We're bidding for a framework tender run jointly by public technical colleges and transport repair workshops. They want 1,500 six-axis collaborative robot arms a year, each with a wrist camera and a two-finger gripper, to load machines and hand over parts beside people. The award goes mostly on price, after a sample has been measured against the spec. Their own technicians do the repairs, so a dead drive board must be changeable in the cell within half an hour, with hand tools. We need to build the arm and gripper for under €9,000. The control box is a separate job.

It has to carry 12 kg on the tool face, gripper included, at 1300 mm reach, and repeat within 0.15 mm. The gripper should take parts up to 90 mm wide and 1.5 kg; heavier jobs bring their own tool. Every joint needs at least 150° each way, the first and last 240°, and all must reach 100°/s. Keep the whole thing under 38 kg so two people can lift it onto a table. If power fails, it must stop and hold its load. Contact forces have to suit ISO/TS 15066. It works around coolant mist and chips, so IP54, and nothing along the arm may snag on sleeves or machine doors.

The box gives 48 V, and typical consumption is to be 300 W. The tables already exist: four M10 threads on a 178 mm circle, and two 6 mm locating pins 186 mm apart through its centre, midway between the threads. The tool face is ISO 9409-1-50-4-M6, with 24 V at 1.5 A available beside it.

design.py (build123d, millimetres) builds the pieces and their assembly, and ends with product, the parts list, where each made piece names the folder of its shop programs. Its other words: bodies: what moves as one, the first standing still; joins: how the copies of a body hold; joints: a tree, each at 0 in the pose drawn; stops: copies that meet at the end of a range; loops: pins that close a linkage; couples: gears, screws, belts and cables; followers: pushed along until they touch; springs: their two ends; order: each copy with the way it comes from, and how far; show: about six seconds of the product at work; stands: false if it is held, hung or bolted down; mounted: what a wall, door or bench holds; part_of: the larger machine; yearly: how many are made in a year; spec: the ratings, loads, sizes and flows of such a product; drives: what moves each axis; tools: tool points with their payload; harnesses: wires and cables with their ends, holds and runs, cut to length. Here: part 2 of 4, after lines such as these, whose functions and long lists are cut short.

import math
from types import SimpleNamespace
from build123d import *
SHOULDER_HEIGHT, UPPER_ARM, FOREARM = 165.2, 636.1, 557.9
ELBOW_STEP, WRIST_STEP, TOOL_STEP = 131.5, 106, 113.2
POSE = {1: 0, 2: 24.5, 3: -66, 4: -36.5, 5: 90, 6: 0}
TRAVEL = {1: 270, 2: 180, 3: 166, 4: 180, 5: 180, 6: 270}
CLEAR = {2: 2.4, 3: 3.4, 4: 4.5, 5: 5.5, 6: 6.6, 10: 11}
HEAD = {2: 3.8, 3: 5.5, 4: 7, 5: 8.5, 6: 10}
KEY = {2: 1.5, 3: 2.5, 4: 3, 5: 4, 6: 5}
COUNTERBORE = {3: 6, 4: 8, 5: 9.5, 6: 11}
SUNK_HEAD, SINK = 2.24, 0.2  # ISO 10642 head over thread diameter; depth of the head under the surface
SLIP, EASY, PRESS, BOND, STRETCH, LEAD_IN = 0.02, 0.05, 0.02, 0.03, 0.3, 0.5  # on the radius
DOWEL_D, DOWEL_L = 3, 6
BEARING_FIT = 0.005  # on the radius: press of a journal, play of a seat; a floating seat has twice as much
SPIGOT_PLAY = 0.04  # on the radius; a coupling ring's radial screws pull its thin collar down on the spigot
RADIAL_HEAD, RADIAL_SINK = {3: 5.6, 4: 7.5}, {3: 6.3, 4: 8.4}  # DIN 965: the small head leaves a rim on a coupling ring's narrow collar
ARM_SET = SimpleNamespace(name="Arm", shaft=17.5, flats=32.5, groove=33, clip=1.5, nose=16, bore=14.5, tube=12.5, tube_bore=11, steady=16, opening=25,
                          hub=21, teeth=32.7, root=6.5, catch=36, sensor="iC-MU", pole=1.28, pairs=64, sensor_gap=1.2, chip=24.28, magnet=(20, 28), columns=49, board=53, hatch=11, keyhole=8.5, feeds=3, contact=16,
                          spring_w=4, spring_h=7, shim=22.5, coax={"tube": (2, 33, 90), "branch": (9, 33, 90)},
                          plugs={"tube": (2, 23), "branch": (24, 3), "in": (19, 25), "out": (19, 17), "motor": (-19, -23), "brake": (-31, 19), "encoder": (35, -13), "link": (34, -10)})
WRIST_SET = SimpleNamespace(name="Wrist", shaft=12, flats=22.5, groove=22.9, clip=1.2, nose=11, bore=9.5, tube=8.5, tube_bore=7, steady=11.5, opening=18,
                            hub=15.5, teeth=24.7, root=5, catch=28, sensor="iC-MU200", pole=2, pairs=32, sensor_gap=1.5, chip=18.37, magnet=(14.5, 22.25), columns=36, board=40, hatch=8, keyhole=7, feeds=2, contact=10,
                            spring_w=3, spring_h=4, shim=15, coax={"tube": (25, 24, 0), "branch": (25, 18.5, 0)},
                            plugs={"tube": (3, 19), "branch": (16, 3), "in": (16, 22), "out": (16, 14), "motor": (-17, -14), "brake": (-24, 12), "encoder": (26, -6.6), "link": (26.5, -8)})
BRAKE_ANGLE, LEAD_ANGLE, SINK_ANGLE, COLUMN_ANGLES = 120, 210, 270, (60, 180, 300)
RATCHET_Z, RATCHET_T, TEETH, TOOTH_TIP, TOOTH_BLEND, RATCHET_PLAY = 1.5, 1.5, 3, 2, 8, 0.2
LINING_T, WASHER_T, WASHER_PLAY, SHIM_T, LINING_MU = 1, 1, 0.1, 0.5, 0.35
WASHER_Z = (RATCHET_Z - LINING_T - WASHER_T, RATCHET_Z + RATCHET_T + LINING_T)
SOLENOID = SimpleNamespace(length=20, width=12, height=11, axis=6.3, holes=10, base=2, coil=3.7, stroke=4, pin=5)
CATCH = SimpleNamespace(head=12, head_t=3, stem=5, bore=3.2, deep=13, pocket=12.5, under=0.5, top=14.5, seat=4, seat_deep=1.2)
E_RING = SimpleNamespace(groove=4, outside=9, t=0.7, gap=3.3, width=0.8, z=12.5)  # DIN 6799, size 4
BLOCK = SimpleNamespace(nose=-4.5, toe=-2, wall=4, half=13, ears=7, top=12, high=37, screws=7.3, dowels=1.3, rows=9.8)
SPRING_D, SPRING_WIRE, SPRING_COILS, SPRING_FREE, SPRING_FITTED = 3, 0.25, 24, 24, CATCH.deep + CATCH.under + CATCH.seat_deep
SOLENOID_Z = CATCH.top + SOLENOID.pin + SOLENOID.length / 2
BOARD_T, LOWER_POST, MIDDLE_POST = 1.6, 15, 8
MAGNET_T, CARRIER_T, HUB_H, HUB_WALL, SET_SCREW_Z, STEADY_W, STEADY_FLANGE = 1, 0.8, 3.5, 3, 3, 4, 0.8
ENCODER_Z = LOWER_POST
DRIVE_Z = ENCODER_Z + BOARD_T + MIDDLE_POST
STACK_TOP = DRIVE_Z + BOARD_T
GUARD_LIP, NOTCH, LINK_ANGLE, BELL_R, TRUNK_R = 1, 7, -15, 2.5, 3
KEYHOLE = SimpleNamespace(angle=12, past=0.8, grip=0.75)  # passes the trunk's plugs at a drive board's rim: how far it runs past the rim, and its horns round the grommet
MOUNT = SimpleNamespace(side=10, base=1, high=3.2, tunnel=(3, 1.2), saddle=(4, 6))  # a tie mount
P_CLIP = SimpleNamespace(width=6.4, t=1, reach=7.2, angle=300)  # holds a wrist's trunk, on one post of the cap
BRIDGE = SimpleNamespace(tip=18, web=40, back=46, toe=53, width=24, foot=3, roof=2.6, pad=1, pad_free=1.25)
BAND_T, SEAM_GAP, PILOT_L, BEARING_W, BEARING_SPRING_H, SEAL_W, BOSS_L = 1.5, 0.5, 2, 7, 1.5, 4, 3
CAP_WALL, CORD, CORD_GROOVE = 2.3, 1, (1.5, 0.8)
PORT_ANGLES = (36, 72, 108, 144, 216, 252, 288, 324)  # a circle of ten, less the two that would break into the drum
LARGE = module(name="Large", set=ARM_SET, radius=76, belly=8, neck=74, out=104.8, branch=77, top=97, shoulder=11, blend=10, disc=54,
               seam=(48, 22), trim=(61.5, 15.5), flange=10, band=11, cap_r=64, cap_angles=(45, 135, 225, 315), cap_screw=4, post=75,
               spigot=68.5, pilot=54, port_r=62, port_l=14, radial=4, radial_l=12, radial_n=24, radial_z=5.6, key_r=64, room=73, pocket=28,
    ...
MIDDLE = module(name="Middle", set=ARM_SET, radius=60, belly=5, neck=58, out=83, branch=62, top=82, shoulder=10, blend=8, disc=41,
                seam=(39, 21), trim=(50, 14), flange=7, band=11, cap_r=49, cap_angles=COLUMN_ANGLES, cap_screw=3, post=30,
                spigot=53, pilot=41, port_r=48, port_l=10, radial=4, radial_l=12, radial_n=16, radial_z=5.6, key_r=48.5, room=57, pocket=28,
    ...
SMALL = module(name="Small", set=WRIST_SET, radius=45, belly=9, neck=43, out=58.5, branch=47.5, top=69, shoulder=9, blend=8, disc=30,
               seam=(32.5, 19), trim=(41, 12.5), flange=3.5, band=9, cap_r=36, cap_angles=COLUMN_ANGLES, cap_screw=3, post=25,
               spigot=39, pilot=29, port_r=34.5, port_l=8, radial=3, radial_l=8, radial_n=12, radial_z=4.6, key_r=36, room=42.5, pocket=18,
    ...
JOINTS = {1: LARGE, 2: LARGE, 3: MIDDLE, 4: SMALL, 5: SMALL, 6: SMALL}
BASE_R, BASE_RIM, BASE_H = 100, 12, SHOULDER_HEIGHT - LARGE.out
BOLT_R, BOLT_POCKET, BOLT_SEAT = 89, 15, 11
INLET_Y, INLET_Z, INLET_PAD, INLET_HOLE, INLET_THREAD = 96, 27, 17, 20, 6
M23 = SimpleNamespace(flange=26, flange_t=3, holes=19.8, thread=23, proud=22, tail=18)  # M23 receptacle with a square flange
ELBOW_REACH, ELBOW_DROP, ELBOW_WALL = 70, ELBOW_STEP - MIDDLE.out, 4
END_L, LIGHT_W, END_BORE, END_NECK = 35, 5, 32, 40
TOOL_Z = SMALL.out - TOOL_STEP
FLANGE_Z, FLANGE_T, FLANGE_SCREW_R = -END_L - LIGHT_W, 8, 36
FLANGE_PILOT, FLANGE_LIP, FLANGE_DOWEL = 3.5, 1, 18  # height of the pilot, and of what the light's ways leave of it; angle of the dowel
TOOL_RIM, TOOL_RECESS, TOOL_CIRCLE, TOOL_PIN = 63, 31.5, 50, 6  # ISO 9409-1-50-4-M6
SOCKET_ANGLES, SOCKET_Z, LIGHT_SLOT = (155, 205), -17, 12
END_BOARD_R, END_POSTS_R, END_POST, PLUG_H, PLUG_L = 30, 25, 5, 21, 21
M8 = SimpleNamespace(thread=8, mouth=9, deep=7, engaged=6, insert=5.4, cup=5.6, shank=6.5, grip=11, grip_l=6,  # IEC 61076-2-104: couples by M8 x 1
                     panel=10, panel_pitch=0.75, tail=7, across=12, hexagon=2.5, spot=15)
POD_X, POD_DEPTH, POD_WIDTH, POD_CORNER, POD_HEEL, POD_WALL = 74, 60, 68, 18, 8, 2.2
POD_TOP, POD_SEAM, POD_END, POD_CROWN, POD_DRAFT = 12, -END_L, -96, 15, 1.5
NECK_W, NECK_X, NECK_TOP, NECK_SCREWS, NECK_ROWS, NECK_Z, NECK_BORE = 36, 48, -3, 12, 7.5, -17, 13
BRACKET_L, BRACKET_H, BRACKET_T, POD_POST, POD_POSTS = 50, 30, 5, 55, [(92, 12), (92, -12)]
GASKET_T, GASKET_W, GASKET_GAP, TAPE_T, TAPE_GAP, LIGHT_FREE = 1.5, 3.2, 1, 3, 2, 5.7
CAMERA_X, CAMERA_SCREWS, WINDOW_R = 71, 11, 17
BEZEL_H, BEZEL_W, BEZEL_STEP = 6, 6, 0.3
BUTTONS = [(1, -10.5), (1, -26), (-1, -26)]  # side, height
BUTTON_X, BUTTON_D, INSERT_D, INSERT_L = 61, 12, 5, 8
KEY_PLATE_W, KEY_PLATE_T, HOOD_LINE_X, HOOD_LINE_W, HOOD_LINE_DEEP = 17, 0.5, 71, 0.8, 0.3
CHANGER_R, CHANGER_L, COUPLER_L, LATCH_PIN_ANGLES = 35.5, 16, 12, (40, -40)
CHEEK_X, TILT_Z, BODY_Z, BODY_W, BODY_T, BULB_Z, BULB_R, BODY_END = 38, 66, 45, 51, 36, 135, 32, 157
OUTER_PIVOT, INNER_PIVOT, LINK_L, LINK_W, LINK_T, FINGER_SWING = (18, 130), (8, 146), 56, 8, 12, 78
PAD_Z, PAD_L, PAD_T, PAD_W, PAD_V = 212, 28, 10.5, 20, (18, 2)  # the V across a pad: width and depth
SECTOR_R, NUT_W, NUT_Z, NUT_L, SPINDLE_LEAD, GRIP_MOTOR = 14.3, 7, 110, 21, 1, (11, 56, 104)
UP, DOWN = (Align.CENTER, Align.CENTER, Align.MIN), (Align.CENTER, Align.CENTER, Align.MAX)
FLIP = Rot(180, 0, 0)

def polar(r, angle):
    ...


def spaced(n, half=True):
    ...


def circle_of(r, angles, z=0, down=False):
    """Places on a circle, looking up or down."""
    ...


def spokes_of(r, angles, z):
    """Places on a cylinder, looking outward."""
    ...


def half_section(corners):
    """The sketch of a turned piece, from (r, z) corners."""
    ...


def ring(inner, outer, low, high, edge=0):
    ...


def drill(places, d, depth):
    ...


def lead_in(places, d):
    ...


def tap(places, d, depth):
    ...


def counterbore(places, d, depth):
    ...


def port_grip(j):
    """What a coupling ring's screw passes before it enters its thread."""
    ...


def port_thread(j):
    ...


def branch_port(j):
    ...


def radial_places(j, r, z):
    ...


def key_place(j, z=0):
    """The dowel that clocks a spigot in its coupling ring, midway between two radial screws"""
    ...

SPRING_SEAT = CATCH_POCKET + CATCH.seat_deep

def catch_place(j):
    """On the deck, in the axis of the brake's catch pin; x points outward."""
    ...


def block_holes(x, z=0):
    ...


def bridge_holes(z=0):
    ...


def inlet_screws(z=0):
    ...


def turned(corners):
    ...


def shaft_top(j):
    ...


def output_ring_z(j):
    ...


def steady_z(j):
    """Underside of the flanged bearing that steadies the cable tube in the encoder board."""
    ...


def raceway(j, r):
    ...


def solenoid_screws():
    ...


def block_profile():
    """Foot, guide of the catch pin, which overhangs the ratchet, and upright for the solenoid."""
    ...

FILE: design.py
def make_brake_block():
    b = BLOCK
    with BuildPart() as block:
        extrude(half_section(block_profile()), amount=b.half, both=True)
        with Locations(*[(0, side * (SOLENOID.width + b.half) / 2, b.ears) for side in (1, -1)]):
            Box(2 * b.half, b.half, b.high, align=UP, mode=Mode.SUBTRACT)
        drill([Pos(0, 0, b.top)], CATCH.stem, b.top)
        drill([FLIP], CATCH.pocket, SOLENOID.stroke)
        drill(block_holes(b.screws, b.ears), CLEAR[3], b.ears)
        drill(block_holes(b.dowels, b.ears), DOWEL_D + SLIP, b.ears)
        lead_in([Pos(0, 0, SOLENOID.stroke) * FLIP], CATCH.stem)
        lead_in([p * FLIP for p in block_holes(b.dowels)], DOWEL_D + SLIP)
        drill(solenoid_screws(), CLEAR[2], b.wall)
    return block.part


def make_retaining_ring(s):
    with BuildPart() as clip:
        with BuildSketch():
            Circle(s.shaft + 2.2)
            Circle(s.groove / 2, mode=Mode.SUBTRACT)
            Rectangle(3, 2 * s.shaft, align=(Align.CENTER, Align.MIN), mode=Mode.SUBTRACT)
        extrude(amount=s.clip)
    return clip.part


def make_solenoid():
    """Frame and coil round the plunger's axis; the base looks to +x."""
    u = SOLENOID
    with BuildPart() as frame:
        with Locations((u.axis, 0)):
            Box(u.height, u.width, u.length, align=(Align.MAX, Align.CENTER, Align.CENTER))
        with Locations((u.axis - u.base, 0)):
            Box(u.height, u.width, u.length - 2, align=(Align.MAX, Align.CENTER, Align.CENTER), mode=Mode.SUBTRACT)
        Cylinder(u.coil, u.length - 2)
        Cylinder(2.05, u.length, mode=Mode.SUBTRACT)
        drill([Pos(u.axis, 0, side * u.holes / 2) * Rot(0, 90, 0) for side in (1, -1)], 2, u.base)
    return frame.part


def make_plunger():
    half = SOLENOID.length / 2
    tip, stop = -half - SOLENOID.pin, -half - SOLENOID.stroke
    return turned([(0, tip), (0.5, tip), (2.8, stop - 0.4), (2.8, stop), (2, stop), (2, half), (3, half), (3, half + 1), (0, half + 1)])


# ---- Encoders, boards, heat bridge and cable guards
def set_screw_place(bore):
    return spokes_of(bore + HUB_WALL, [180], SET_SCREW_Z)[0]


def make_encoder_ring(s, bore, collar=0):
    """A magnet ring, whose face is z = 0, on a hub with a set screw; a collar stands on the bearing under it and sets the sensor's gap."""
    (inner, outer), hub, top = s.magnet, bore + HUB_WALL, MAGNET_T + HUB_H
    foot = [(bore, MAGNET_T - collar), (bore + 0.8, MAGNET_T - collar), (bore + 0.8, MAGNET_T)] if collar else [(bore, MAGNET_T)]
    with BuildPart() as carrier:
        revolve(half_section([*foot, (inner, MAGNET_T), (inner, 0), (outer, 0), (outer, MAGNET_T + CARRIER_T), (hub, MAGNET_T + CARRIER_T), (hub, top, 0.3), (bore, top, 0.3)]), Axis.Z)
        drill([set_screw_place(bore)], 2, HUB_WALL + 0.5)
    return carrier.part


def make_motor_encoder_ring(s):
    return make_encoder_ring(s, s.nose)


def make_output_encoder_ring(s):
    return make_encoder_ring(s, s.tube, MAGNET_T + s.sensor_gap - STEADY_FLANGE)


def board_outline(s, hole, *more):
    """A round board with notches (angle, from radius, width) for the solenoid, the motor leads and what else passes it."""
    with BuildSketch() as outline:
        Circle(s.board)
        for angle, start, width in ((BRAKE_ANGLE, s.catch + SOLENOID.axis - SOLENOID.height - 1, SOLENOID.width + 2), (LEAD_ANGLE + 8, s.board - NOTCH, 18), *more):
            with PolarLocations(start + 15, 1, angle):
                RectangleRounded(30, width, 1.5, mode=Mode.SUBTRACT)
        Circle(hole, mode=Mode.SUBTRACT)
        with PolarLocations(s.columns, len(COLUMN_ANGLES), COLUMN_ANGLES[0]):
            Circle(1.6, mode=Mode.SUBTRACT)
    return outline.sketch


def make_encoder_board(s):
    """Cut back toward the branch as far as its socket's mouth, for the plugs of the trunk and the link."""
    for_bridge = [(SINK_ANGLE, BRIDGE.web - 1, BRIDGE.width + 2)] if s is ARM_SET else []
    with BuildPart() as board:
        extrude(board_outline(s, s.steady + EASY, (0, s.plugs["link"][0] + 4, 2 * s.board), *for_bridge), amount=BOARD_T)
    return board.part


def keyhole_r(s):
    return s.board + KEYHOLE.past - s.keyhole


def keyhole(s):
    return polar(keyhole_r(s), KEYHOLE.angle)


def make_drive_board(s):
    with BuildPart() as board:
        extrude(board_outline(s, s.hatch, (LINK_ANGLE, s.board - NOTCH, 8), (KEYHOLE.angle, keyhole_r(s), 2 * (s.keyhole - KEYHOLE.grip))), amount=BOARD_T)
        drill([Pos(*keyhole(s), BOARD_T)], 2 * s.keyhole, BOARD_T)
    return board.part


def bridge_profile():
    b, top = BRIDGE, DRIVE_Z - BRIDGE.pad
    return [(b.web, 0), (b.toe, 0), (b.toe, b.foot), (b.back, b.foot), (b.back, top), (b.tip, top), (b.tip, top - b.roof), (b.web, top - b.roof)]


def make_heat_bridge():
    """Leads the heat of the transistors and shunts from under the drive board into the deck."""
    with BuildPart() as bridge:
        extrude(half_section(bridge_profile()), amount=BRIDGE.width / 2, both=True)
        drill(bridge_holes(BRIDGE.foot), CLEAR[3], BRIDGE.foot)
    return bridge.part


def make_gap_pad():
    with BuildPart() as pad:
        Box(BRIDGE.back - BRIDGE.tip, BRIDGE.width, BRIDGE.pad_free, align=(Align.MIN, Align.CENTER, Align.MIN))
    return pad.part


# The hole's radius, and the bore: it grips the trunk, but in the middle of a wrist's board only guides it
GROMMETS = {"Arm": (ARM_SET.hatch, 5.8), "Wrist": (WRIST_SET.hatch, 10), "Arm rim": (ARM_SET.keyhole, 5.8), "Rim": (WRIST_SET.keyhole, 5.4)}


def make_board_grommet(r, bore):
    lip = r + GUARD_LIP + 0.5
    return turned([(bore / 2, -GUARD_LIP, LEAD_IN), (lip, -GUARD_LIP, LEAD_IN), (lip, 0), (r, 0), (r, BOARD_T), (lip, BOARD_T),
                   (lip, BOARD_T + GUARD_LIP, LEAD_IN), (bore / 2, BOARD_T + GUARD_LIP, LEAD_IN)])


P_CLIPS = {"Wrist": 5.5, "Tool": 4.4}  # bores


def make_p_clip(bore):
    """The bundle lies along y; the two tabs lie on z = 0, with their hole at the origin."""
    c, outer = P_CLIP, bore / 2 + P_CLIP.t
    with BuildPart() as clip:
        with BuildSketch(Plane.XZ):
            with Locations((-c.reach, 0)):
                Rectangle(c.reach + c.width / 2, 2 * c.t, align=(Align.MIN, Align.MIN))
            with Locations((-c.reach, outer)):
                Circle(outer)
                Circle(bore / 2, mode=Mode.SUBTRACT)
        extrude(amount=c.width / 2, both=True)
        drill([Pos(0, 0, 2 * c.t)], 3.2, 2 * c.t)
    return clip.part


def make_tie_mount():
    """The bundle lies along y on the saddle, and the tie passes under it."""
    m = MOUNT
    with BuildPart() as mount:
        Box(m.side, m.side, m.base, align=UP)
        Box(*m.saddle, m.high, align=UP)
        with Locations((0, 0, m.base)):
            Box(m.side, *m.tunnel, align=UP, mode=Mode.SUBTRACT)
    return mount.part


# ======== Standard parts
def hex_socket(z, across, depth):
    with BuildSketch(Plane.XY.offset(z - depth)) as socket:
        RegularPolygon(across / 2, 6, major_radius=False)
    return socket.sketch


def make_cap_screw(d, length):
    with BuildPart() as screw:
        Cylinder(HEAD[d] / 2, d, align=UP)
        Cylinder(d / 2, length, align=DOWN)
        extrude(hex_socket(d, KEY[d], 0.55 * d), amount=d, mode=Mode.SUBTRACT)
    return screw.part


def make_sunk_screw(d, length):
    with BuildPart() as screw:
        Cone(d / 2, SUNK_HEAD * d / 2, (SUNK_HEAD - 1) * d / 2, align=DOWN)
        Cylinder(d / 2, length, align=DOWN)
        extrude(hex_socket(0, KEY[d] - 0.5, 0.44 * d), amount=d, mode=Mode.SUBTRACT)
    return screw.part


def make_radial_screw(d, length):
    head, cone = RADIAL_HEAD[d] / 2, RADIAL_SINK[d] / 2
    with BuildPart() as screw:
        revolve(half_section([(0, -length), (d / 2, -length), (d / 2, d / 2 - cone), (head, head - cone), (head, 0), (0, 0)]), Axis.Z)
        extrude(hex_socket(0, KEY[d] - 0.3, 0.4 * d), amount=d, mode=Mode.SUBTRACT)
    return screw.part


def make_set_screw(d, length):
    with BuildPart() as screw:
        revolve(half_section([(0, -length), (d / 2, -length, 0.25), (d / 2, 0), (0, 0)]), Axis.Z)
        extrude(hex_socket(0, 0.45 * d, 0.6 * d), amount=d, mode=Mode.SUBTRACT)
    return screw.part


def make_table_screw():
    across, high = 16, 6.4  # ISO 4017 M10
    with BuildPart() as screw:
        extrude(hex_socket(high, across, high), amount=high)
        revolve(half_section([(0, 0), (across / 2 + 2, 0), (across / 2 + 2, high - 1.3), (across / 2 - 0.3, high), (0, high)]), Axis.Z, mode=Mode.INTERSECT)
        Cylinder(5, BOLT_SEAT + 2, align=DOWN)
    return screw.part


def make_dowel(d=DOWEL_D, length=DOWEL_L):
    return turned([(0, 0), (d / 2, 0, 0.3), (d / 2, length, 0.3), (0, length)])


def post_sizes(d, length):
    """Across flats, stud and depth of the tapped end of a standoff."""
    return HEAD[d], 10 if length == POD_POST else 2 * d, min(length - 1, 2 * d + 1)


def make_standoff(d, length):
    across, stud, depth = post_sizes(d, length)
    with BuildPart() as post:
        with BuildSketch():
            RegularPolygon(across / 2, 6, major_radius=False)
        extrude(amount=length)
        Cylinder(d / 2, stud, align=DOWN)
        drill([Pos(0, 0, length)], d, depth)
    return post.part


def make_arm_socket():
    """Its flange lies on z = 0, so it goes on without being turned, with its leads in it"""
    with BuildPart() as socket:
        with BuildSketch():
            RectangleRounded(M23.flange, M23.flange, 3)
        extrude(amount=M23.flange_t)
        Cylinder(M23.thread / 2 - 0.5, M23.proud, align=UP)  # to the root of its M23 x 1 thread
        Cylinder(INLET_HOLE / 2 - 0.1, M23.tail, align=DOWN)
        drill([Pos(0, 0, M23.proud)], 18, M23.proud / 2)
        drill(inlet_screws(M23.flange_t), 3.2, M23.flange_t)
    return socket.part


M8_FLOOR, M8_TIP = M8.mouth - M8.deep, M8.mouth - M8.engaged


def make_tool_socket():
    """A female M8 socket that screws into the wall, with its hexagon on z = 0."""
    with BuildPart() as socket:
        with BuildSketch():
            RegularPolygon(M8.across / 2, 6, major_radius=False)
        extrude(amount=M8.hexagon)
        revolve(half_section([(0, -M8.tail), (M8.panel / 2, -M8.tail), (M8.panel / 2, M8.mouth, 0.2), (0, M8.mouth)]), Axis.Z)
        revolve(half_section(ring(M8.insert / 2, M8.thread / 2, M8_FLOOR, M8.mouth)), Axis.Z, mode=Mode.SUBTRACT)
    return socket.part


def make_dust_cap():
    """Screws into the tool socket that is not in use, by the rib across its top."""
    top = M8.mouth + 2
    with BuildPart() as cap:
        revolve(half_section([(0, M8.mouth + 0.5), (M8.cup / 2, M8.mouth + 0.5), (M8.cup / 2, M8_TIP), (M8.thread / 2, M8_TIP), (M8.thread / 2, M8.mouth),
                              (M8.grip / 2, M8.mouth), (M8.grip / 2, top, LEAD_IN), (0, top)]), Axis.Z)
        with Locations((0, 0, top)):
            Box(8.5, 1.5, 1.5, align=UP)
    return cap.part


def make_tool_plug():
    """An angled M8 plug on its socket: the coupling nut presses on the rim of its cup"""
    cup, rim, shank, neck = M8.cup / 2, M8.shank / 2 + 0.2, M8.shank / 2, M8.mouth + M8.grip_l + 0.2
    with BuildPart() as body:
        revolve(half_section([(0, M8.mouth), (cup, M8.mouth), (cup, M8_FLOOR), (rim, M8_FLOOR), (rim, M8_TIP), (shank, M8_TIP), (shank, neck), (5, neck, LEAD_IN),
                              (5, PLUG_H + 5, 1.5), (0, PLUG_H + 5)]), Axis.Z)
        with Locations(Pos(0, 0, PLUG_H) * Rot(0, 90, 0)):
            Cone(4.5, 3.2, PLUG_L, align=UP)
    return body.part


def make_coupling_nut():
    """Turns on the tool plug, and screws into the socket"""
    bore, low, high = M8.shank / 2 + EASY, M8.mouth + 0.5, M8.mouth + M8.grip_l
    return turned([(bore, M8_TIP), (M8.thread / 2, M8_TIP), (M8.thread / 2, low), (M8.grip / 2, low, LEAD_IN), (M8.grip / 2, high, LEAD_IN), (bore, high)])


# ======== End module and camera pod
FLANGE_ANGLES, LIGHT_ANGLES, END_POST_ANGLES = spaced(6), spaced(6, False), (90, 210, 330)
SOCKET_SEAT = SMALL.neck - 0.8


def neck_bore(x):
    return [Pos(x, 0, NECK_Z) * Rot(0, 90, 0)]


def neck_screws(x):
    return [Pos(x, y, NECK_Z + z) * Rot(0, 90, 0) for y in (NECK_SCREWS, -NECK_SCREWS) for z in (NECK_ROWS, -NECK_ROWS)]


def end_section():
    return [(END_BORE, FLANGE_Z, LEAD_IN), (END_NECK, FLANGE_Z, LEAD_IN), (END_NECK, -END_L), (SMALL.neck, -END_L, 0.3), (SMALL.neck, 0, 0.4),
            (SMALL.pilot, 0, LEAD_IN), (SMALL.pilot, -8), (END_BORE, -11)]


def light_ways(z):
    """Ways for the light of the end board's side-looking LEDs"""
    with BuildSketch(Plane.XY.offset(z)) as ways:
        with PolarLocations(FLANGE_SCREW_R, len(LIGHT_ANGLES)):
            Rectangle(14, LIGHT_SLOT)
    return ways.sketch


def flange_dowel(down=False):
    return circle_of(FLANGE_SCREW_R, [FLANGE_DOWEL], FLANGE_Z, down)


def make_end_housing():
    with BuildPart() as housing:
        revolve(half_section(end_section()), Axis.Z)
        tap(circle_of(SMALL.port_r, PORT_ANGLES), SMALL.screw, port_thread(SMALL))
        drill([Pos(0, SMALL.port_r)], DOWEL_D - SLIP, DOWEL_L / 2 + 1)
        tap(circle_of(FLANGE_SCREW_R, FLANGE_ANGLES, FLANGE_Z, down=True), 4, 9.5)
        drill(flange_dowel(down=True), DOWEL_D + SLIP, DOWEL_L / 2 + 1)
        extrude(light_ways(FLANGE_Z), amount=LIGHT_W - 0.5, mode=Mode.SUBTRACT)
        drill(spokes_of(SMALL.neck + 1, SOCKET_ANGLES, SOCKET_Z), M8.spot, SMALL.neck + 1 - SOCKET_SEAT)
        drill(spokes_of(SOCKET_SEAT, SOCKET_ANGLES, SOCKET_Z), M8.panel, 12)
        drill(neck_bore(SMALL.neck), NECK_BORE, 14)
        drill(neck_screws(SMALL.neck), 4, 17)
    return housing.part


def make_light_ring():
    """Translucent silicone: the flange squeezes it, so it seals the ways for the light."""
    return turned(ring(END_NECK + 0.3, SMALL.neck, 0, LIGHT_FREE))


def flange_section():
    pilot, low = END_BORE - SPIGOT_PLAY, FLANGE_Z - FLANGE_T
    return [(0, TOOL_Z + 6), (TOOL_RECESS / 2, TOOL_Z + 6), (TOOL_RECESS / 2, TOOL_Z, LEAD_IN), (TOOL_RIM / 2, TOOL_Z, LEAD_IN), (TOOL_RIM / 2, low),
            (SMALL.neck, low, 2), (SMALL.neck, FLANGE_Z, 0.3), (pilot, FLANGE_Z), (pilot, FLANGE_Z + FLANGE_PILOT, 0.3), (END_BOARD_R + 0.5, FLANGE_Z + FLANGE_PILOT),
            (END_BOARD_R + 0.5, FLANGE_FLOOR), (0, FLANGE_FLOOR)]


FLANGE_FLOOR, TOOL_THREAD = FLANGE_Z - 2, 8.5


def make_tool_flange():
    with BuildPart() as flange:
        revolve(half_section(flange_section()), Axis.Z)
        extrude(light_ways(FLANGE_Z + FLANGE_LIP), amount=FLANGE_PILOT, mode=Mode.SUBTRACT)
        drill(flange_dowel(), DOWEL_D - SLIP, DOWEL_L / 2 + 1)
        tap(circle_of(TOOL_CIRCLE / 2, spaced(4), TOOL_Z, down=True), 6, TOOL_THREAD)
        drill(circle_of(TOOL_CIRCLE / 2, [0], TOOL_Z, down=True), TOOL_PIN, 7)
        counterbore(circle_of(FLANGE_SCREW_R, FLANGE_ANGLES, FLANGE_Z - FLANGE_T, down=True), 4, FLANGE_T)
        tap(circle_of(END_POSTS_R, END_POST_ANGLES, FLANGE_FLOOR), 3, 7)
    return flange.part


def make_end_board():
    with BuildPart() as board:
        Cylinder(END_BOARD_R, BOARD_T, align=UP)
        drill(circle_of(END_POSTS_R, END_POST_ANGLES, BOARD_T), 3.2, BOARD_T)
    return board.part


def neck_outline():
    with BuildSketch() as outline:
        Rectangle(NECK_X, NECK_W, align=(Align.MIN, Align.CENTER))
        Circle(SMALL.neck, mode=Mode.SUBTRACT)
    return outline.sketch


def make_camera_neck():
    with BuildPart() as neck:
        extrude(Plane.XY.offset(POD_SEAM) * neck_outline(), amount=NECK_TOP - POD_SEAM)
        drill(neck_bore(NECK_X), NECK_BORE, 12)
        drill(neck_screws(NECK_X), CLEAR[4], 12)
    return neck.part


BRACKET_HOLES = [(*p, CLEAR[4]) for p in POD_POSTS] + [(CAMERA_X + 8, side * CAMERA_SCREWS, CLEAR[3]) for side in (1, -1)] + [(CAMERA_X, 0, NECK_BORE)]


def make_camera_bracket():
    """A length of extruded angle inside the pod, by which the arm is also led"""
    corner = (Align.MIN, Align.CENTER, Align.MIN)
    with BuildPart() as bracket:
        with Locations((NECK_X, 0, POD_SEAM)):
            Box(BRACKET_L, NECK_W, BRACKET_T, align=corner)
            Box(BRACKET_T, NECK_W, BRACKET_H, align=corner)
        drill(neck_bore(NECK_X + BRACKET_T), NECK_BORE, BRACKET_T)
        drill(neck_screws(NECK_X + BRACKET_T), CLEAR[4], BRACKET_T)
        for x, y, d in BRACKET_HOLES:
            drill([Pos(x, y, POD_SEAM + BRACKET_T)], d, BRACKET_T)
    return bracket.part


def pod_plan(wall=0):
    with BuildSketch() as plan:
        with Locations((POD_X, 0)):
            Rectangle(POD_DEPTH - 2 * wall, POD_WIDTH - 2 * wall)
        fillet(plan.vertices().group_by(Axis.X)[0], POD_HEEL - wall)
        fillet(plan.vertices().group_by(Axis.X)[-1], POD_CORNER - wall)
    return plan.sketch


def pod_body(end, edge, wall=0):
    """One half of the pod, from its seam to its rounded end; with a wall, the room inside."""
    way = math.copysign(1, end - POD_SEAM)
    with BuildPart() as body:
        extrude(Pos(0, 0, POD_SEAM) * pod_plan(wall), amount=end - POD_SEAM - way * wall)
        draft(body.faces().filter_by(Axis.Z, reverse=True), Plane((0, 0, POD_SEAM), z_dir=(0, 0, way)), POD_DRAFT)
        fillet(body.edges().group_by(Axis.Z)[-1 if way > 0 else 0], edge)
    return body.part


def button_places():
    lean = math.tan(math.radians(POD_DRAFT))
    return [Pos(BUTTON_X, side * (POD_WIDTH / 2 - lean * (z - POD_SEAM)), z) * Rot(-side * (90 - POD_DRAFT), 0, 0) for side, z in BUTTONS]


def hood_room():
    """The hood's inside, with the window for the neck, less the bosses of the two standoffs."""
    with BuildPart() as room:
        add(pod_body(POD_TOP, POD_CROWN - POD_WALL, POD_WALL))
        with BuildSketch(Plane.XY.offset(POD_SEAM)):
            with Locations((NECK_X - 1, 0)):
                Rectangle(12, NECK_W + 2 * TAPE_GAP + 0.4)
        extrude(amount=NECK_TOP - POD_SEAM + TAPE_GAP, taper=0.6)
        with Locations(*[(*p, POD_SEAM + BRACKET_T) for p in POD_POSTS]):
            Cone(INSERT_D - 0.3, INSERT_D + 0.15, POD_TOP - POD_SEAM, align=UP, mode=Mode.SUBTRACT)
            Cone(INSERT_D / 2 - 0.1, INSERT_D / 2 - 0.45, POD_TOP - POD_SEAM - BRACKET_T - 6.5, align=UP)
    return room.part


INSERTS = [Pos(*p, POD_SEAM + BRACKET_T) * FLIP for p in POD_POSTS]


def hood_blank():
    """The upper shell before it is hollowed, with the seam line that runs over its crown."""
    with BuildPart() as blank:
        add(pod_body(POD_TOP, POD_CROWN))
        with Locations((HOOD_LINE_X, 0, POD_SEAM)):
            Box(HOOD_LINE_W, 2 * POD_WIDTH, POD_WIDTH, align=UP, mode=Mode.SUBTRACT)
        add(pod_body(POD_TOP, POD_CROWN - HOOD_LINE_DEEP, HOOD_LINE_DEEP))
    return blank.part


def make_camera_hood():
    with BuildPart() as hood:
        add(hood_blank())
        add(hood_room(), mode=Mode.SUBTRACT)
        drill([p * Pos(0, 0, 1) for p in button_places()], BUTTON_D + 0.2, 6)
        drill(INSERTS, INSERT_D, INSERT_L + 1)
    return hood.part


NOSE_FLOOR = POD_SEAM - POD_POST


def nose_blank():
    """The lower shell before it is hollowed, with its stepped bezel, the sunk front panel, the window's seat and the wells of its screws."""
    with BuildPart() as blank:
        add(pod_body(POD_END, 3))
        split(bisect_by=Plane.XY.offset(POD_END + BEZEL_H), keep=Keep.TOP)
        add(pod_body(POD_END - BEZEL_STEP, 3, BEZEL_STEP))
        extrude(Pos(0, 0, POD_END) * pod_plan(BEZEL_W), amount=BEZEL_STEP, taper=30, mode=Mode.SUBTRACT)
        with Locations((CAMERA_X, 0, POD_END)):
            Cone(WINDOW_R + 0.2, WINDOW_R + 0.1, 1, align=UP, mode=Mode.SUBTRACT)
            Cylinder(WINDOW_R - 2, POD_WALL, align=UP, mode=Mode.SUBTRACT)
        with Locations(*[(*p, POD_END) for p in POD_POSTS]):
            Cone(3.9, 3.8, NOSE_FLOOR - POD_WALL - POD_END, align=UP, mode=Mode.SUBTRACT)
        drill([Pos(*p, NOSE_FLOOR) for p in POD_POSTS], CLEAR[4], POD_WALL)
        split(bisect_by=Plane.XY.offset(POD_SEAM - GASKET_GAP), keep=Keep.BOTTOM)
    return blank.part


def nose_room():
    with BuildPart() as room:
        add(pod_body(POD_END, 1, POD_WALL))
        with Locations(*[(*p, POD_END) for p in POD_POSTS]):
            Cone(5.9, 5.6, NOSE_FLOOR - POD_END, align=UP, mode=Mode.SUBTRACT)
    return room.part


def make_camera_nose():
    with BuildPart() as nose:
        add(nose_blank())
        add(nose_room(), mode=Mode.SUBTRACT)
    return nose.part


def make_pod_gasket():
    with BuildPart() as gasket:
        extrude(pod_plan(), amount=GASKET_T)
        extrude(pod_plan(GASKET_W), amount=GASKET_T, mode=Mode.SUBTRACT)
    return gasket.part


def make_neck_tape():
    with BuildPart() as tape:
        with Locations((POD_X - POD_DEPTH / 2 + 2, 0, POD_SEAM)):
            Box(4, NECK_W + 2 * TAPE_T, NECK_TOP - POD_SEAM + TAPE_T, align=UP)
            Box(4, NECK_W, NECK_TOP - POD_SEAM, align=UP, mode=Mode.SUBTRACT)
    return tape.part


def make_camera_window():
    return turned([(0, 0), (WINDOW_R, 0), (WINDOW_R, 1), (0, 1)])


def make_camera():
    """Sensor case, lens and ring lamp, hanging from z = 0."""
    front = POD_END + POD_WALL + 1 - POD_SEAM
    with BuildPart() as camera:
        Box(30, 30, 30, align=DOWN)
        revolve(half_section([(0, -30), (9, -30), (9, front + 4), (WINDOW_R - 1, front + 4), (WINDOW_R - 1, front), (6, front), (5, front + 3), (0, front + 3)]), Axis.Z)
        drill([Pos(8, side * CAMERA_SCREWS) for side in (1, -1)], 3, 7)
    return camera.part


def make_button():
    return turned([(0, -12), (BUTTON_D / 2, -12), (BUTTON_D / 2, 0), (7, 0), (7, 1.5, 0.8), (4.6, 1.5), (4.6, 1), (4.3, 1), (4.3, 2.5, 0.4), (0, 2.5)])

def make_key_plate():
    """Lies under the pair of teach keys; its origin is the upper one."""
    upper, lower, _ = button_places()
    apart = (upper.position - lower.position).length
    with BuildPart() as plate:
        with BuildSketch():
            SlotCenterPoint((0, apart / 2), (0, 0), KEY_PLATE_W)
            with Locations((0, 0), (0, apart)):
                Circle(BUTTON_D / 2 + 0.1, mode=Mode.SUBTRACT)
        extrude(amount=KEY_PLATE_T)
    return plate.part


def make_button_nut():
    with BuildPart() as nut:
        with BuildSketch():
            RegularPolygon(7, 6, major_radius=False)
            Circle(BUTTON_D / 2, mode=Mode.SUBTRACT)
        extrude(amount=-2)
    return nut.part


# ======== The bought quick changer and gripper
CHANGER_FLOOR = 3


def make_quick_changer():
    with BuildPart() as changer:
        revolve(half_section([(0, -3), (TOOL_RECESS / 2 - SLIP, -3, LEAD_IN), (TOOL_RECESS / 2 - SLIP, 0), (CHANGER_R, 0, 2), (CHANGER_R, CHANGER_L, LEAD_IN),
                              (CHANGER_R - 4, CHANGER_L, LEAD_IN), (CHANGER_R - 4, CHANGER_L - 6), (0, CHANGER_L - 6)]), Axis.Z)
        drill(circle_of(TOOL_CIRCLE / 2, spaced(4), CHANGER_L), COUNTERBORE[6], CHANGER_L - CHANGER_FLOOR)
        drill(circle_of(TOOL_CIRCLE / 2, spaced(4), CHANGER_FLOOR), CLEAR[6], CHANGER_FLOOR)
        drill(circle_of(TOOL_CIRCLE / 2, [90], down=True), TOOL_PIN + 0.04, 5.4)
        drill(spokes_of(CHANGER_R, LATCH_PIN_ANGLES, CHANGER_L - 5), 4, 2)
    return changer.part


def make_changer_latch():
    with BuildPart() as latch:
        revolve(Rot(0, 0, -22) * half_section(ring(CHANGER_R, CHANGER_R + 2.5, CHANGER_L - 6, CHANGER_L + 8, 0.6)), Axis.Z, 44)
    return latch.part


def make_gripper_bracket():
    """Tool side of the changer, and the fork in which the body can be tilted."""
    low = CHANGER_L + COUPLER_L
    with BuildPart() as bracket:
        with BuildSketch(Plane.YZ):
            with Locations((0, TILT_Z)):
                Circle(16)
            Polygon((-21, low), (21, low), (16, TILT_Z), (-16, TILT_Z), align=None)
        extrude(amount=CHEEK_X, both=True)
        with BuildSketch(Plane.XZ) as front:
            Polygon((-CHEEK_X + 4, low), (CHEEK_X - 4, low), (CHEEK_X, TILT_Z - 4), (CHEEK_X - 5, TILT_Z + 17), (-CHEEK_X + 5, TILT_Z + 17), (-CHEEK_X, TILT_Z - 4), align=None)
            fillet(front.vertices().group_by(Axis.Y)[1], 60)
            with Locations((0, low + 10)):
                RectangleRounded(BODY_W + 7, 60, 4, align=(Align.CENTER, Align.MIN), mode=Mode.SUBTRACT)
        extrude(amount=25, both=True, mode=Mode.INTERSECT)
        revolve(half_section([(0, CHANGER_L - 5.5), (CHANGER_R - 4.05, CHANGER_L - 5.5, LEAD_IN), (CHANGER_R - 4.05, CHANGER_L), (CHANGER_R, CHANGER_L, LEAD_IN), (CHANGER_R, low, 1), (0, low)]), Axis.Z)
        with Locations(*spokes_of(BODY_W / 2, (0, 180), TILT_Z)):
            Cylinder(12, 4, align=UP)
        drill(spokes_of(CHEEK_X, (0, 180), TILT_Z), 12, 5.5)
        with Locations(*spokes_of(CHEEK_X - 5.5, (0, 180), TILT_Z)):  # heads of the screws that lock the tilt
            add(make_cap_screw(4, 1))
    return bracket.part


def gripper_outline():
    with BuildSketch(Plane.XZ) as outline:
        with BuildLine():
            side = Line((BODY_W / 2, BODY_Z), (BODY_W / 2, BULB_Z - 32))
            Spline(side @ 1, (BODY_W / 2 + 1.5, BULB_Z - 18), (BULB_R, BULB_Z + 1), (21, BODY_END - 4), (0, BODY_END), tangents=((0, 1), (-1, 0)))
            Line((0, BODY_Z), side @ 0)
            mirror(about=Plane.YZ)
        make_face()
    return outline.sketch


def across(points, y=0):
    return [Pos(x, y, z) * Rot(-90, 0, 0) for x, z in points]


def make_gripper_body():
    """Motor, lead screw and board lie inside; the links turn on four pins in the slot at its end."""
    with BuildPart() as body:
        extrude(gripper_outline(), amount=BODY_T / 2 - 5, both=True)
        with Locations((0, 0, OUTER_PIVOT[1] - 8)):
            Box(3 * BULB_R, LINK_T + 0.4, 40, align=UP, mode=Mode.SUBTRACT)
        with Locations(*across([(side * OUTER_PIVOT[0], OUTER_PIVOT[1]) for side in (1, -1)])):
            Cylinder(SECTOR_R + 1, 4.4, mode=Mode.SUBTRACT)
        r, low, high = GRIP_MOTOR
        with Locations((0, 0, low)):
            Box(2 * r, BODY_T, high - low, align=UP, mode=Mode.SUBTRACT)
            Box(NUT_W + 0.1, NUT_W + 0.1, BODY_END, align=UP, mode=Mode.SUBTRACT)
        with Locations(*across([(side * x, z) for side in (1, -1) for x, z in (OUTER_PIVOT, INNER_PIVOT)])):
            Cylinder(2, LINK_T + 1)
    return body.part


def make_gripper_motor():
    r, low, high = GRIP_MOTOR
    return turned([(0, low), (r, low, 1), (r, high, 1), (2.05, high), (2.05, high - 12), (0, high - 12)])


def make_gripper_spindle():
    return turned([(0, GRIP_MOTOR[2] - 11.9), (2, GRIP_MOTOR[2] - 11.9), (2, BULB_Z, 0.3), (0, BULB_Z)])


def make_gripper_nut():
    with BuildPart() as nut:
        with Locations((0, 0, NUT_Z)):
            Box(NUT_W, NUT_W, NUT_L, align=UP)
            Cylinder(2.05, NUT_L, align=UP, mode=Mode.SUBTRACT)
    return nut.part


def make_gripper_cover():
    with BuildPart() as cover:
        extrude(gripper_outline(), amount=5, dir=(0, 1, 0))
        fillet(cover.edges().group_by(Axis.Y)[-1], 3.5)
        drill(across([(side * 10, INNER_PIVOT[1]) for side in (1, -1)], 5), 2.5, 4)
    return cover.part


def link_bar():
    with BuildSketch(Plane.XZ) as bar:
        with Locations((0, LINK_L / 2)):
            SlotCenterToCenter(LINK_L, LINK_W, rotation=90)
    return bar.sketch


def make_finger_link(driven=False):
    """A link about its first pin, forked at its second; the driven one has a sector that the lead screw's nut turns."""
    with BuildPart() as link:
        extrude(link_bar(), amount=LINK_T / 2, both=True)
        if driven:
            with BuildSketch(Plane.XZ):
                with BuildLine():
                    rim = CenterArc((0, 0), SECTOR_R, 172, FINGER_SWING + 16)
                    Polyline(rim @ 1, (0, 0), rim @ 0)
                make_face()
            extrude(amount=2, both=True)
        with Locations((0, 0, LINK_L - 14)):
            Box(2 * LINK_W, 6.4, 20, align=UP, mode=Mode.SUBTRACT)
        drill(across([(0, 0), (0, LINK_L)], LINK_T / 2), 4.1, LINK_T)
    return link.part


def make_finger_guard():
    """The dark safety switch cover on a driven link."""
    with BuildPart() as guard:
        with BuildSketch(Plane.XZ):
            Polygon((-8, 28), (4.5, 28), (5.5, 60), (0, 72), (-8, 70), align=None)
        extrude(amount=LINK_T / 2 + 3, both=True)
        with Locations((LINK_W / 2, 0, 0)):
            Box(20, LINK_T, 80, align=(Align.MAX, Align.CENTER, Align.MIN), mode=Mode.SUBTRACT)
        with Locations((-LINK_W / 2, 0, 0)):
            Box(20, LINK_T + 1, 80, align=(Align.MAX, Align.CENTER, Align.MIN), mode=Mode.SUBTRACT)
    return guard.part


def make_fingertip():
    pins = [(x, z + LINK_L) for x, z in (OUTER_PIVOT, INNER_PIVOT)]
    with BuildPart() as tip:
        with BuildSketch(Plane.XZ):
            SlotCenterPoint([(a + b) / 2 for a, b in zip(*pins)], pins[1], LINK_W)
            Polygon((4, pins[1][1]), (17, pins[1][1] - 12), (17, pins[1][1] + 3), (8.5, PAD_Z), (4, PAD_Z), align=None)
        extrude(amount=3, both=True)
        with Locations((6, 0, PAD_Z - 3)):
            Box(5, PAD_W - 5, PAD_L, align=UP)
        with Locations(*across(pins)):
            Cylinder(2, LINK_T - 0.4)
    return tip.part


def make_finger_pad():
    with BuildPart() as pad:
        with Locations((0.25, 0, PAD_Z)):
            Box(PAD_T, PAD_W, PAD_L, align=(Align.MIN, Align.CENTER, Align.MIN))
        fillet(pad.edges().group_by(Axis.X)[-1], 1.5)
        with Locations((6, 0, PAD_Z - 3)):
            Box(5, PAD_W - 5, PAD_L, align=UP, mode=Mode.SUBTRACT)
        face, middle, (width, depth) = 0.25, PAD_Z + PAD_L / 2, PAD_V
        with BuildSketch(Plane.XZ):  # the V that holds a round part without friction
            Polygon((0, middle - width / 2), (face, middle - width / 2), (face + depth, middle), (face, middle + width / 2), (0, middle + width / 2), align=None)
        extrude(amount=PAD_W, both=True, mode=Mode.SUBTRACT)
    return pad.part


# ======== Where the links and modules stand
def frame(x, z):
    return Location(Plane((0, 0, 0), x_dir=x, z_dir=z))


def point(at, *p):
    return [round(v, 3) for v in (at * Pos(*p)).position]


def way(at, *d):
    return [round(v, 6) for v in (at * Pos(*(d or (0, 0, 1)))).position - at.position]


ARM_Y = LARGE.branch + LARGE.out
UPPER = Pos(0, ARM_Y, SHOULDER_HEIGHT) * Rot(0, POSE[2], 0)
FORE = UPPER * Pos(0, -ELBOW_STEP, UPPER_ARM) * Rot(0, POSE[3], 0)
WRIST = FORE * Pos(0, WRIST_STEP, FOREARM) * Rot(0, POSE[4], 0)
HAND = WRIST * Pos(0, 0, WRIST_STEP) * Rot(0, 90, 0)
ELBOW = FORE * Pos(0, ELBOW_DROP) * frame((0, 0, 1), (0, 1, 0))
END = HAND * Pos(0, 0, -SMALL.out) * Rot(0, 0, -90)
SOCKETS = [END * p for p in spokes_of(SOCKET_SEAT, SOCKET_ANGLES, SOCKET_Z)]
GRIP = HAND * Pos(0, 0, -TOOL_STEP) * FLIP
MODULE = {1: Pos(0, 0, SHOULDER_HEIGHT) * Rot(0, 0, 90), 2: UPPER * frame((0, 0, 1), (0, 1, 0)), 3: UPPER * Pos(0, 0, UPPER_ARM) * frame((0, 0, -1), (0, 1, 0)),
          4: FORE * Pos(0, 0, FOREARM) * frame((0, 0, -1), (0, -1, 0)), 5: WRIST * frame((0, -1, 0), (0, 0, -1)), 6: HAND}
OUTPUT_PORT = {1: Pos(0, 0, BASE_H), 2: MODULE[1] * branch_port(LARGE), 3: ELBOW, 4: MODULE[5] * branch_port(SMALL), 5: MODULE[6] * branch_port(SMALL), 6: END}
LINKS = ["base", "shoulder", "upper arm", "forearm", "wrist 1", "wrist 2", "end module"]
HOUSED = {1: "shoulder", 2: "upper arm", 3: "upper arm", 4: "forearm", 5: "wrist 1", 6: "wrist 2"}
DRIVEN = {1: "base", 2: "shoulder", 3: "forearm", 4: "wrist 1", 5: "wrist 2", 6: "end module"}

PLACES, BODIES = {}, {name: [] for name in LINKS}
JOINS, HINGES, COUPLES, FOLLOWERS, SPRINGS, STOPS, DRIVES, LOOPS, ORDER, PART, TIES = [], [], [], [], [], [], [], [], [], {}, {}


def put(piece, body, *places):
    """Gives a body copies of a piece, and returns their names."""
    have = PLACES.setdefault(piece, [])
    names = [f"{piece}-{len(have) + k + 1}" for k in range(len(places))]
    have += places
    BODIES.setdefault(body, []).extend(names)
    return names


def step(names, at=None, *d, travel=40):
    return {"put": names, "from": way(at, *d), "travel": travel} if at is not None else {"put": names}


def by_path(names, at, *moves):
    return {"put": names, "path": [way(at, *move) for move in moves]}


def group(name, steps, at, *d, travel=40):
    return [{"group": name, "steps": steps}, step(["@" + name], at, *d, travel=travel)]


def screws(d, length, body, at, places, kind="Cap"):
    """Puts screws in, and returns their steps: one for each way that they come from."""
    steps = {}  # all threads into metal are set with medium threadlocker, which no join names
    for name, p in zip(put(f"{kind} screw M{d}x{length}", body, *[at * p for p in places]), places):
        steps.setdefault(tuple(round(v, 3) for v in way(at * p)), step([], at * p, travel=length + 15))["put"].append(name)
    return list(steps.values())


def join(how, first, *others):
    JOINS.extend([first[0], name, how] for names in others for name in names)


def coupling(j, body, port, host, name="coupling ring"):
    dowel = put("Dowel pin 3x6", body, port * Pos(0, j.port_r, -DOWEL_L / 2))
    collar = put(f"{j.name} {name}", body, port)
    key = put("Dowel pin 3x6", body, port * key_place(j, j.flange - DOWEL_L / 2))
    join("press", dowel, [host])
    join("press", key, collar)
    return [step(dowel, port), *group(f"{collar[0]} with dowel", [step(collar), step(key, port)], port),
            *screws(j.screw, j.port_l, body, port, circle_of(j.port_r, PORT_ANGLES, port_grip(j)), "Countersunk" if j is SMALL else "Cap")]


def tie_mount(body, at, host):
    """Bonds a tie mount to a wall, and notes the hold that it gives the trunk."""
    mount = put("Tie mount", body, at)
    join("glue", mount, [host])
    TIES.setdefault(host, []).append({"tie": mount[0], "at": point(at, 0, 0, MOUNT.high + TRUNK_R), "along": way(at, 0, 1, 0)})
    return step(mount, at, travel=15)


def on_bore(r, angle, z):
    """Where a tie mount lies on the wall of a bore, with its y along the axis."""
    return Rot(0, 0, angle - 90) * Pos(0, math.sqrt(r ** 2 - MOUNT.side ** 2 / 4), z) * Rot(90, 0, 0)


def long_link(name, body, at, room, heights):
    """A long link with the tie mounts on its cored wall, which are bonded in while both its ends are open."""
    link, wall = put(name, body, at), lambda z: Vector(room.intersect(Axis((0, 0, z), (1, 0, 0))).vertices().sort_by(Axis.X)[-1])
    steps = [step(link)]
    for z in heights:
        rise = wall(z + 1) - wall(z - 1)
        mount = tie_mount(body, at * on_bore(wall(z).X, 0, z) * Rot(-math.degrees(math.atan2(rise.X, rise.Z)), 0, 0), link[0])
        steps.append(by_path(mount["put"], at, (-20, 0, 0), (0, 0, math.copysign(90, z - room.center().Z))))
    return group(f"{body} tube", steps, at)


def band_step(name, body, at):
    return {"put": put(name, body, at), "in_place": "opened"}  # a closed ring: parked on the neck before the links are joined, then slid over


def close_collar(j, body, port, band=None):
    """The radial screws of a coupling ring, and the rubber ring that is stretched over them."""
    return [*screws(j.radial, j.radial_l, body, port, radial_places(j, j.collar, j.flange + j.radial_z), "Radial"),
            band_step(band or f"{j.name} seam ring", body, port * Pos(0, 0, j.flange))]


def brake_steps(n):
    """The pin brake, drawn released: the solenoid holds the catch pin's head down, under the ratchet."""
    j, body, part, motor = JOINTS[n], HOUSED[n], PART[n], f"J{n} motor"
    s, shaft, at = j.set, MODULE[n] * Pos(0, 0, j.deck) * Rot(0, 0, BRAKE_ANGLE), MODULE[n] * catch_place(j)
    slipping, catching, pushing = (f"J{n} brake {name}" for name in ("ratchet", "pin", "plunger"))
    wave = put(f"{j.name} slip spring", motor, shaft * Pos(0, 0, WASHER_Z[0] - s.spring_h))
    washers = put(f"{s.name} pressure washer", motor, *[shaft * Pos(0, 0, z) for z in WASHER_Z])
    linings = put(f"{s.name} brake lining", motor, *[shaft * Pos(0, 0, z) for z in (RATCHET_Z - LINING_T, RATCHET_Z + RATCHET_T)])
    ratchet = put(f"{s.name} ratchet", slipping, shaft * Pos(0, 0, RATCHET_Z) * Rot(0, 0, 180 / TEETH))
    shim = put(f"{s.name} setting shim", motor, shaft * Pos(0, 0, WASHER_Z[1] + WASHER_T))
    clip = put(f"{s.name} retaining ring", motor, shaft * Pos(0, 0, WASHER_Z[1] + WASHER_T + SHIM_T) * Rot(0, 0, 90))
    dowels = put("Dowel pin 3x6", body, *[at * p for p in block_holes(BLOCK.dowels, -DOWEL_L / 2)])
    spring, pin, block = put("Brake spring", body, at * Pos(0, 0, -SPRING_SEAT)), put("Catch pin", catching, at), put("Brake block", body, at)
    keeper = put(f"E-ring {E_RING.groove}", catching, at * Pos(0, 0, E_RING.z))
    part.solenoid, plunger = (put(name, on, at * Pos(0, 0, SOLENOID_Z)) for name, on in (("Brake solenoid", body), ("Solenoid plunger", pushing)))
    join("press", part.housing, dowels)
    HINGES.extend([
        {"name": pushing, "type": "slide", "on": body, "moves": pushing, "at": point(at, 0, 0, SOLENOID_Z), "axis": way(at), "range": [0, SOLENOID.stroke]},
        {"name": catching, "type": "slide", "on": body, "moves": catching, "at": point(at, 0, 0, BLOCK.ears), "axis": way(at), "range": [0, SOLENOID.stroke]},
        {"name": slipping, "type": "hinge", "on": motor, "moves": slipping, "at": point(shaft, 0, 0, RATCHET_Z + RATCHET_T / 2), "axis": way(at), "holds_by": linings[:1] + ratchet}])
    FOLLOWERS.append({"joint": catching, "between": pin + plunger, "toward": 1})
    SPRINGS.append({"copy": spring[0], "from": [body, point(at, 0, 0, -SPRING_SEAT)], "to": [catching, point(at, 0, 0, SPRING_FITTED - SPRING_SEAT)]})
    STOPS.extend([*({"joint": pushing, "at": end, "between": plunger + part.solenoid} for end in (0, SOLENOID.stroke)), {"joint": catching, "at": SOLENOID.stroke, "between": pin + block}])
    DRIVES.append({"joint": pushing, "by": part.solenoid + plunger, "rated": 1.5, "peak": 4, "speed": 200})
    unit = [step(block), step(pin, at, 0, 0, -1), step(keeper, at, -1, 0, 0), step(part.solenoid + plunger, at, -1, 0, 0), *screws(2, 6, body, at, solenoid_screws()),
            step(spring, at, 0, 0, -1)]  # grease keeps the spring in the pin until its foot is in the deck's seat
    return [*[step(names, at, travel=70) for names in (dowels, wave, washers[:1], linings[:1], ratchet, linings[1:], washers[1:], shim, clip)],
            *group(f"J{n} brake", unit, at, travel=90),
            *screws(3, 12, body, at, block_holes(BLOCK.screws, BLOCK.ears))]


def ring_steps(n, name, body, bore, at):
    """An encoder ring and its set screw."""
    screw = at * set_screw_place(bore - BEARING_FIT)
    return [step(put(f"{JOINTS[n].set.name} {name} encoder ring", body, at), MODULE[n], travel=70), step(put("Set screw M2x3", body, screw), screw, travel=15)]


def board_steps(n):
    """Encoders and boards; the bearing on the cable tube centres the encoder board before its standoffs are tightened."""
    j, at, body, driven, part = JOINTS[n], MODULE[n], HOUSED[n], DRIVEN[n], PART[n]
    s, deck = j.set, at * Pos(0, 0, j.deck)
    part.encoder, part.drive = (put(f"{s.name} {name} board", body, deck * Pos(0, 0, z)) for name, z in (("encoder", ENCODER_Z), ("drive", DRIVE_Z)))
    inner, outer = (put(f"{s.name} tube bearing {name} ring", on, at * Pos(0, 0, steady_z(j))) for name, on in (("inner", driven), ("outer", body)))
    join("glue", outer, part.encoder)
    columns = lambda length, z, angles=COLUMN_ANGLES: step(put(f"Standoff M3x{length}", body, *[deck * p for p in circle_of(s.columns, angles, z)]), at, travel=70)
    steps = [*ring_steps(n, "motor", f"J{n} motor", s.nose, at * Pos(0, 0, shaft_top(j) + MAGNET_T) * FLIP), columns(LOWER_POST, 0),
             *group(f"J{n} encoder", [step(part.encoder), step(inner + outer, at)], at, travel=70),
             *ring_steps(n, "output", driven, s.tube, at * Pos(0, 0, output_ring_z(j))), columns(MIDDLE_POST, ENCODER_Z + BOARD_T)]
    if s is ARM_SET:
        sink = deck * Rot(0, 0, SINK_ANGLE)
        bridge, pad = put("Heat bridge", body, sink), put("Thermal pad", body, sink * Pos(BRIDGE.tip, 0, DRIVE_Z - BRIDGE.pad))
        join("glue", pad, bridge)
        steps += [step(bridge, at, travel=70), *screws(3, 8, body, sink, bridge_holes(BRIDGE.foot)), step(pad, at, travel=70)]
    steps.append(step(part.drive, at, travel=70))
    if j is LARGE:
        return [*steps, *screws(3, 6, body, deck, circle_of(s.columns, COLUMN_ANGLES, STACK_TOP)),
                step(put(f"Standoff M4x{j.post}", body, *[deck * p for p in circle_of(j.cap_r, j.cap_angles)]), at, travel=80)]
    if j is MIDDLE:
        return [*steps, columns(j.post, STACK_TOP)]
    return [*steps, columns(j.post, STACK_TOP, [a for a in COLUMN_ANGLES if a != P_CLIP.angle]), columns(LOWER_POST, STACK_TOP, [P_CLIP.angle])]


def module_steps(n):
    """One joint module, built and tested aside."""
    j, at, body, driven, motor = JOINTS[n], MODULE[n], HOUSED[n], DRIVEN[n], f"J{n} motor"
    out, spin = OUTPUT_PORT[n] * Pos(0, 0, j.out), at * Rot(0, 0, BRAKE_ANGLE)
    part, below = PART.setdefault(n, SimpleNamespace()), (at, 0, 0, -1)
    part.housing, part.stator, outer, flex, cover = (put(f"{j.name} {name}", body, at) for name in ("housing", "stator", "gear outer ring", "flexspline", "gear cover"))
    spline, plate, tube = (put(f"{j.name} {name}", driven, out) for name in ("circular spline", "output plate", "cable tube"))
    wave, shaft, rotor = (put(f"{j.name} {name}", motor, spin) for name in ("wave generator", "motor shaft", "rotor"))
    front, rear = (put(f"{j.name} bearing inner ring", motor, at * Pos(0, 0, z)) + put(f"{j.name} bearing outer ring", on, at * Pos(0, 0, z)) for z, on in ((j.front_z, driven), (j.rear_z, body)))
    preload = put(f"{j.name} bearing spring", driven, at * Pos(0, 0, j.front_z - BEARING_SPRING_H))
    seal = put(f"{j.name} lip seal", body, at * Pos(0, 0, j.seat - SEAL_W))
    plate_cord = put(f"{j.name} plate O-ring", driven, at * Pos(0, 0, j.face - CORD_GROOVE[1] / 2))
    cover_cord = put(f"{j.name} cover O-ring", body, at * Pos(0, 0, j.back + CORD_GROOVE[1] / 2))
    join("glue", part.stator, part.housing)
    join("glue", shaft, rotor)
    join("press", tube, plate)
    join("press", shaft, wave)
    join("press", seal, cover)
    axis = way(at, 0, 0, -1 if n > 3 else 1)
    HINGES.extend([{"name": f"J{n}", "type": "hinge", "on": LINKS[n - 1], "moves": LINKS[n], "at": point(at, 0, 0, raceway(j, 0)[1][1]), "axis": axis, "range": [-TRAVEL[n] - POSE[n], TRAVEL[n] - POSE[n]]},
                   {"name": motor, "type": "hinge", "on": body, "moves": motor, "at": point(at, 0, 0, j.rear_z), "axis": axis}])
    COUPLES.append({"follows": motor, "drive": f"J{n}", "ratio": (j.ratio + 1) * (1 if n > 2 else -1), "between": wave + spline, "unit": True})
    DRIVES.append({"joint": f"J{n}", "by": part.stator + rotor, "rated": j.rated, "peak": j.peak, "speed": j.speed, "brake": True})  # at full speed the pin rises 1 mm between two teeth
    return [step(part.housing), step(part.stator, *below, travel=90),
            *group(f"J{n} gear", [step(outer + flex + spline + wave), step(front, *below), step(rear, at, travel=60), step(cover_cord, at), step(cover, at, travel=60),
                                  step(seal, at), step(shaft, at), step(rotor, at, travel=70)], *below, travel=120),
            *screws(j.screw, j.long, body, at, circle_of(j.gear_r, spaced(j.gear_n), j.race, down=True)),
            *group(f"J{n} output", [step(plate), step(plate_cord, at), step(preload, at), step(tube, *below, travel=150)], *below, travel=140),
            *screws(j.screw, j.out_l, driven, out, circle_of(j.out_r, spaced(j.out_n), j.foot + j.screw + SINK, down=True)), *brake_steps(n), *board_steps(n)]


def clip_steps(n):
    """A wrist's P-clip goes round the trunk, and is clamped between the two standoffs that make the cap's third post."""
    j, body, size = JOINTS[n], HOUSED[n], "Tool" if n == 6 else "Wrist"
    at = MODULE[n] * Rot(0, 0, P_CLIP.angle) * Pos(j.set.columns, 0, j.deck + STACK_TOP + LOWER_POST)
    clip = put(f"{size} P-clip", body, at)
    PART[n].clip = {"by": clip[0], "after": clip[0], "at": point(at, -P_CLIP.reach, 0, P_CLIPS[size] / 2 + P_CLIP.t), "along": way(at, 0, 1, 0)}
    return [step(clip, at), step(put(f"Standoff M3x{MIDDLE_POST}", body, at * Pos(0, 0, 2 * P_CLIP.t)), at)]


def cap_steps(n):
    """The slit grommets go round the trunks once their plugs have passed the board; then the cap closes."""
    j, at, body = JOINTS[n], MODULE[n], HOUSED[n]
    PART[n].grommets = {"tube": put(f"{j.set.name} board grommet", body, at * Pos(0, 0, j.deck + DRIVE_Z))[0],
                        "branch": put("Arm rim board grommet" if j.set is ARM_SET else "Rim board grommet", body, at * Pos(*keyhole(j.set), j.deck + DRIVE_Z))[0]}
    cap, trim = put(f"{j.name} cap", body, at), put(f"{j.name} cap trim", body, at)
    join("glue", trim, cap)
    return [*[step([name], at) for name in PART[n].grommets.values()], *group(f"J{n} cap", [step(cap), step(trim, at, 0, 0, -1, travel=70)], at, travel=80),
            *screws(j.cap_screw, 8, body, at, circle_of(j.cap_r, j.cap_angles, j.well_z + CAP_WALL))]


def end_module_steps():
    body, below = "end module", (END, 0, 0, -1)
    posts = circle_of(END_POSTS_R, END_POST_ANGLES, FLANGE_FLOOR)
    flange, dowel = put("Tool flange", body, END), put("Dowel pin 3x6", body, END * flange_dowel()[0] * Pos(0, 0, -DOWEL_L / 2))
    join("press", dowel, flange)
    return [step(put("End housing", body, END)), tie_mount(body, END * on_bore(END_BORE, 90, NECK_Z) * Rot(0, 0, 90), "End housing-1"), *coupling(SMALL, body, END, "End housing-1"),
            *[step(put(name, body, p), p) for name, p in zip(("Digital socket", "Analogue socket"), SOCKETS)],
            step(put("Camera neck", body, END), END, 1, 0, 0), step(put("Camera bracket", body, END), END, 1, 0, 0),
            *screws(4, 20, body, END, neck_screws(NECK_X + BRACKET_T)),
            step(put("Camera", body, END * Pos(CAMERA_X, 0, POD_SEAM)), *below),
            *screws(3, 10, body, END, [Pos(CAMERA_X + 8, side * CAMERA_SCREWS, POD_SEAM + BRACKET_T) for side in (1, -1)]),
            step(put("Light ring", body, END * Pos(0, 0, FLANGE_Z)), *below),
            *group("flange", [step(flange), step(dowel, END), step(put(f"Standoff M3x{END_POST}", body, *[END * p for p in posts]), END),
                              step(put("End board", body, END * Pos(0, 0, FLANGE_FLOOR + END_POST)), END),
                              *screws(3, 5, body, END * Pos(0, 0, END_POST + BOARD_T), posts)], *below, travel=70),
            *screws(4, 12, body, END, circle_of(FLANGE_SCREW_R, FLANGE_ANGLES, FLANGE_Z - FLANGE_T + 4 + SINK, down=True))]


def pod_steps():
    body, below = "end module", (END, 0, 0, -1)
    hood = [step(put("Camera hood", body, END))]
    hood.append(step(put("Insert M4x8", body, *[END * p for p in INSERTS]), *below))
    join("press", hood[0]["put"], hood[1]["put"])  # knurled inserts, melted in
    hood.append(step(put("Key plate", body, END * button_places()[0]), END * button_places()[0], travel=20))
    for p, lift in zip(button_places(), (KEY_PLATE_T, KEY_PLATE_T, 0)):
        hood += [step(put("Push button", body, END * p * Pos(0, 0, lift)), END * p, travel=20), step(put("Button nut", body, END * p * Pos(0, 0, -POD_WALL)), END * p, 0, 0, -1, travel=15)]
    nose, window = put("Camera nose", body, END), put("Camera window", body, END * Pos(CAMERA_X, 0, POD_END))
    join("glue", window, nose)
    tape, gasket = put("Neck tape", body, END), put("Pod gasket", body, END * Pos(0, 0, POD_SEAM - GASKET_T))
    join("glue", tape, ["Camera neck-1"])
    join("glue", gasket, hood[0]["put"])
    return [step(tape, END, 1, 0, 0, travel=70), *group("hood", hood, END, 1, 0, 0, travel=70), step(gasket, *below, travel=70),
            step(put(f"Standoff M4x{POD_POST}", body, *[END * Pos(*p, POD_SEAM) * FLIP for p in POD_POSTS]), *below), step(nose, *below, travel=70), step(window, *below),
            *screws(4, 8, body, END, [Pos(*p, NOSE_FLOOR - POD_WALL) * FLIP for p in POD_POSTS])]
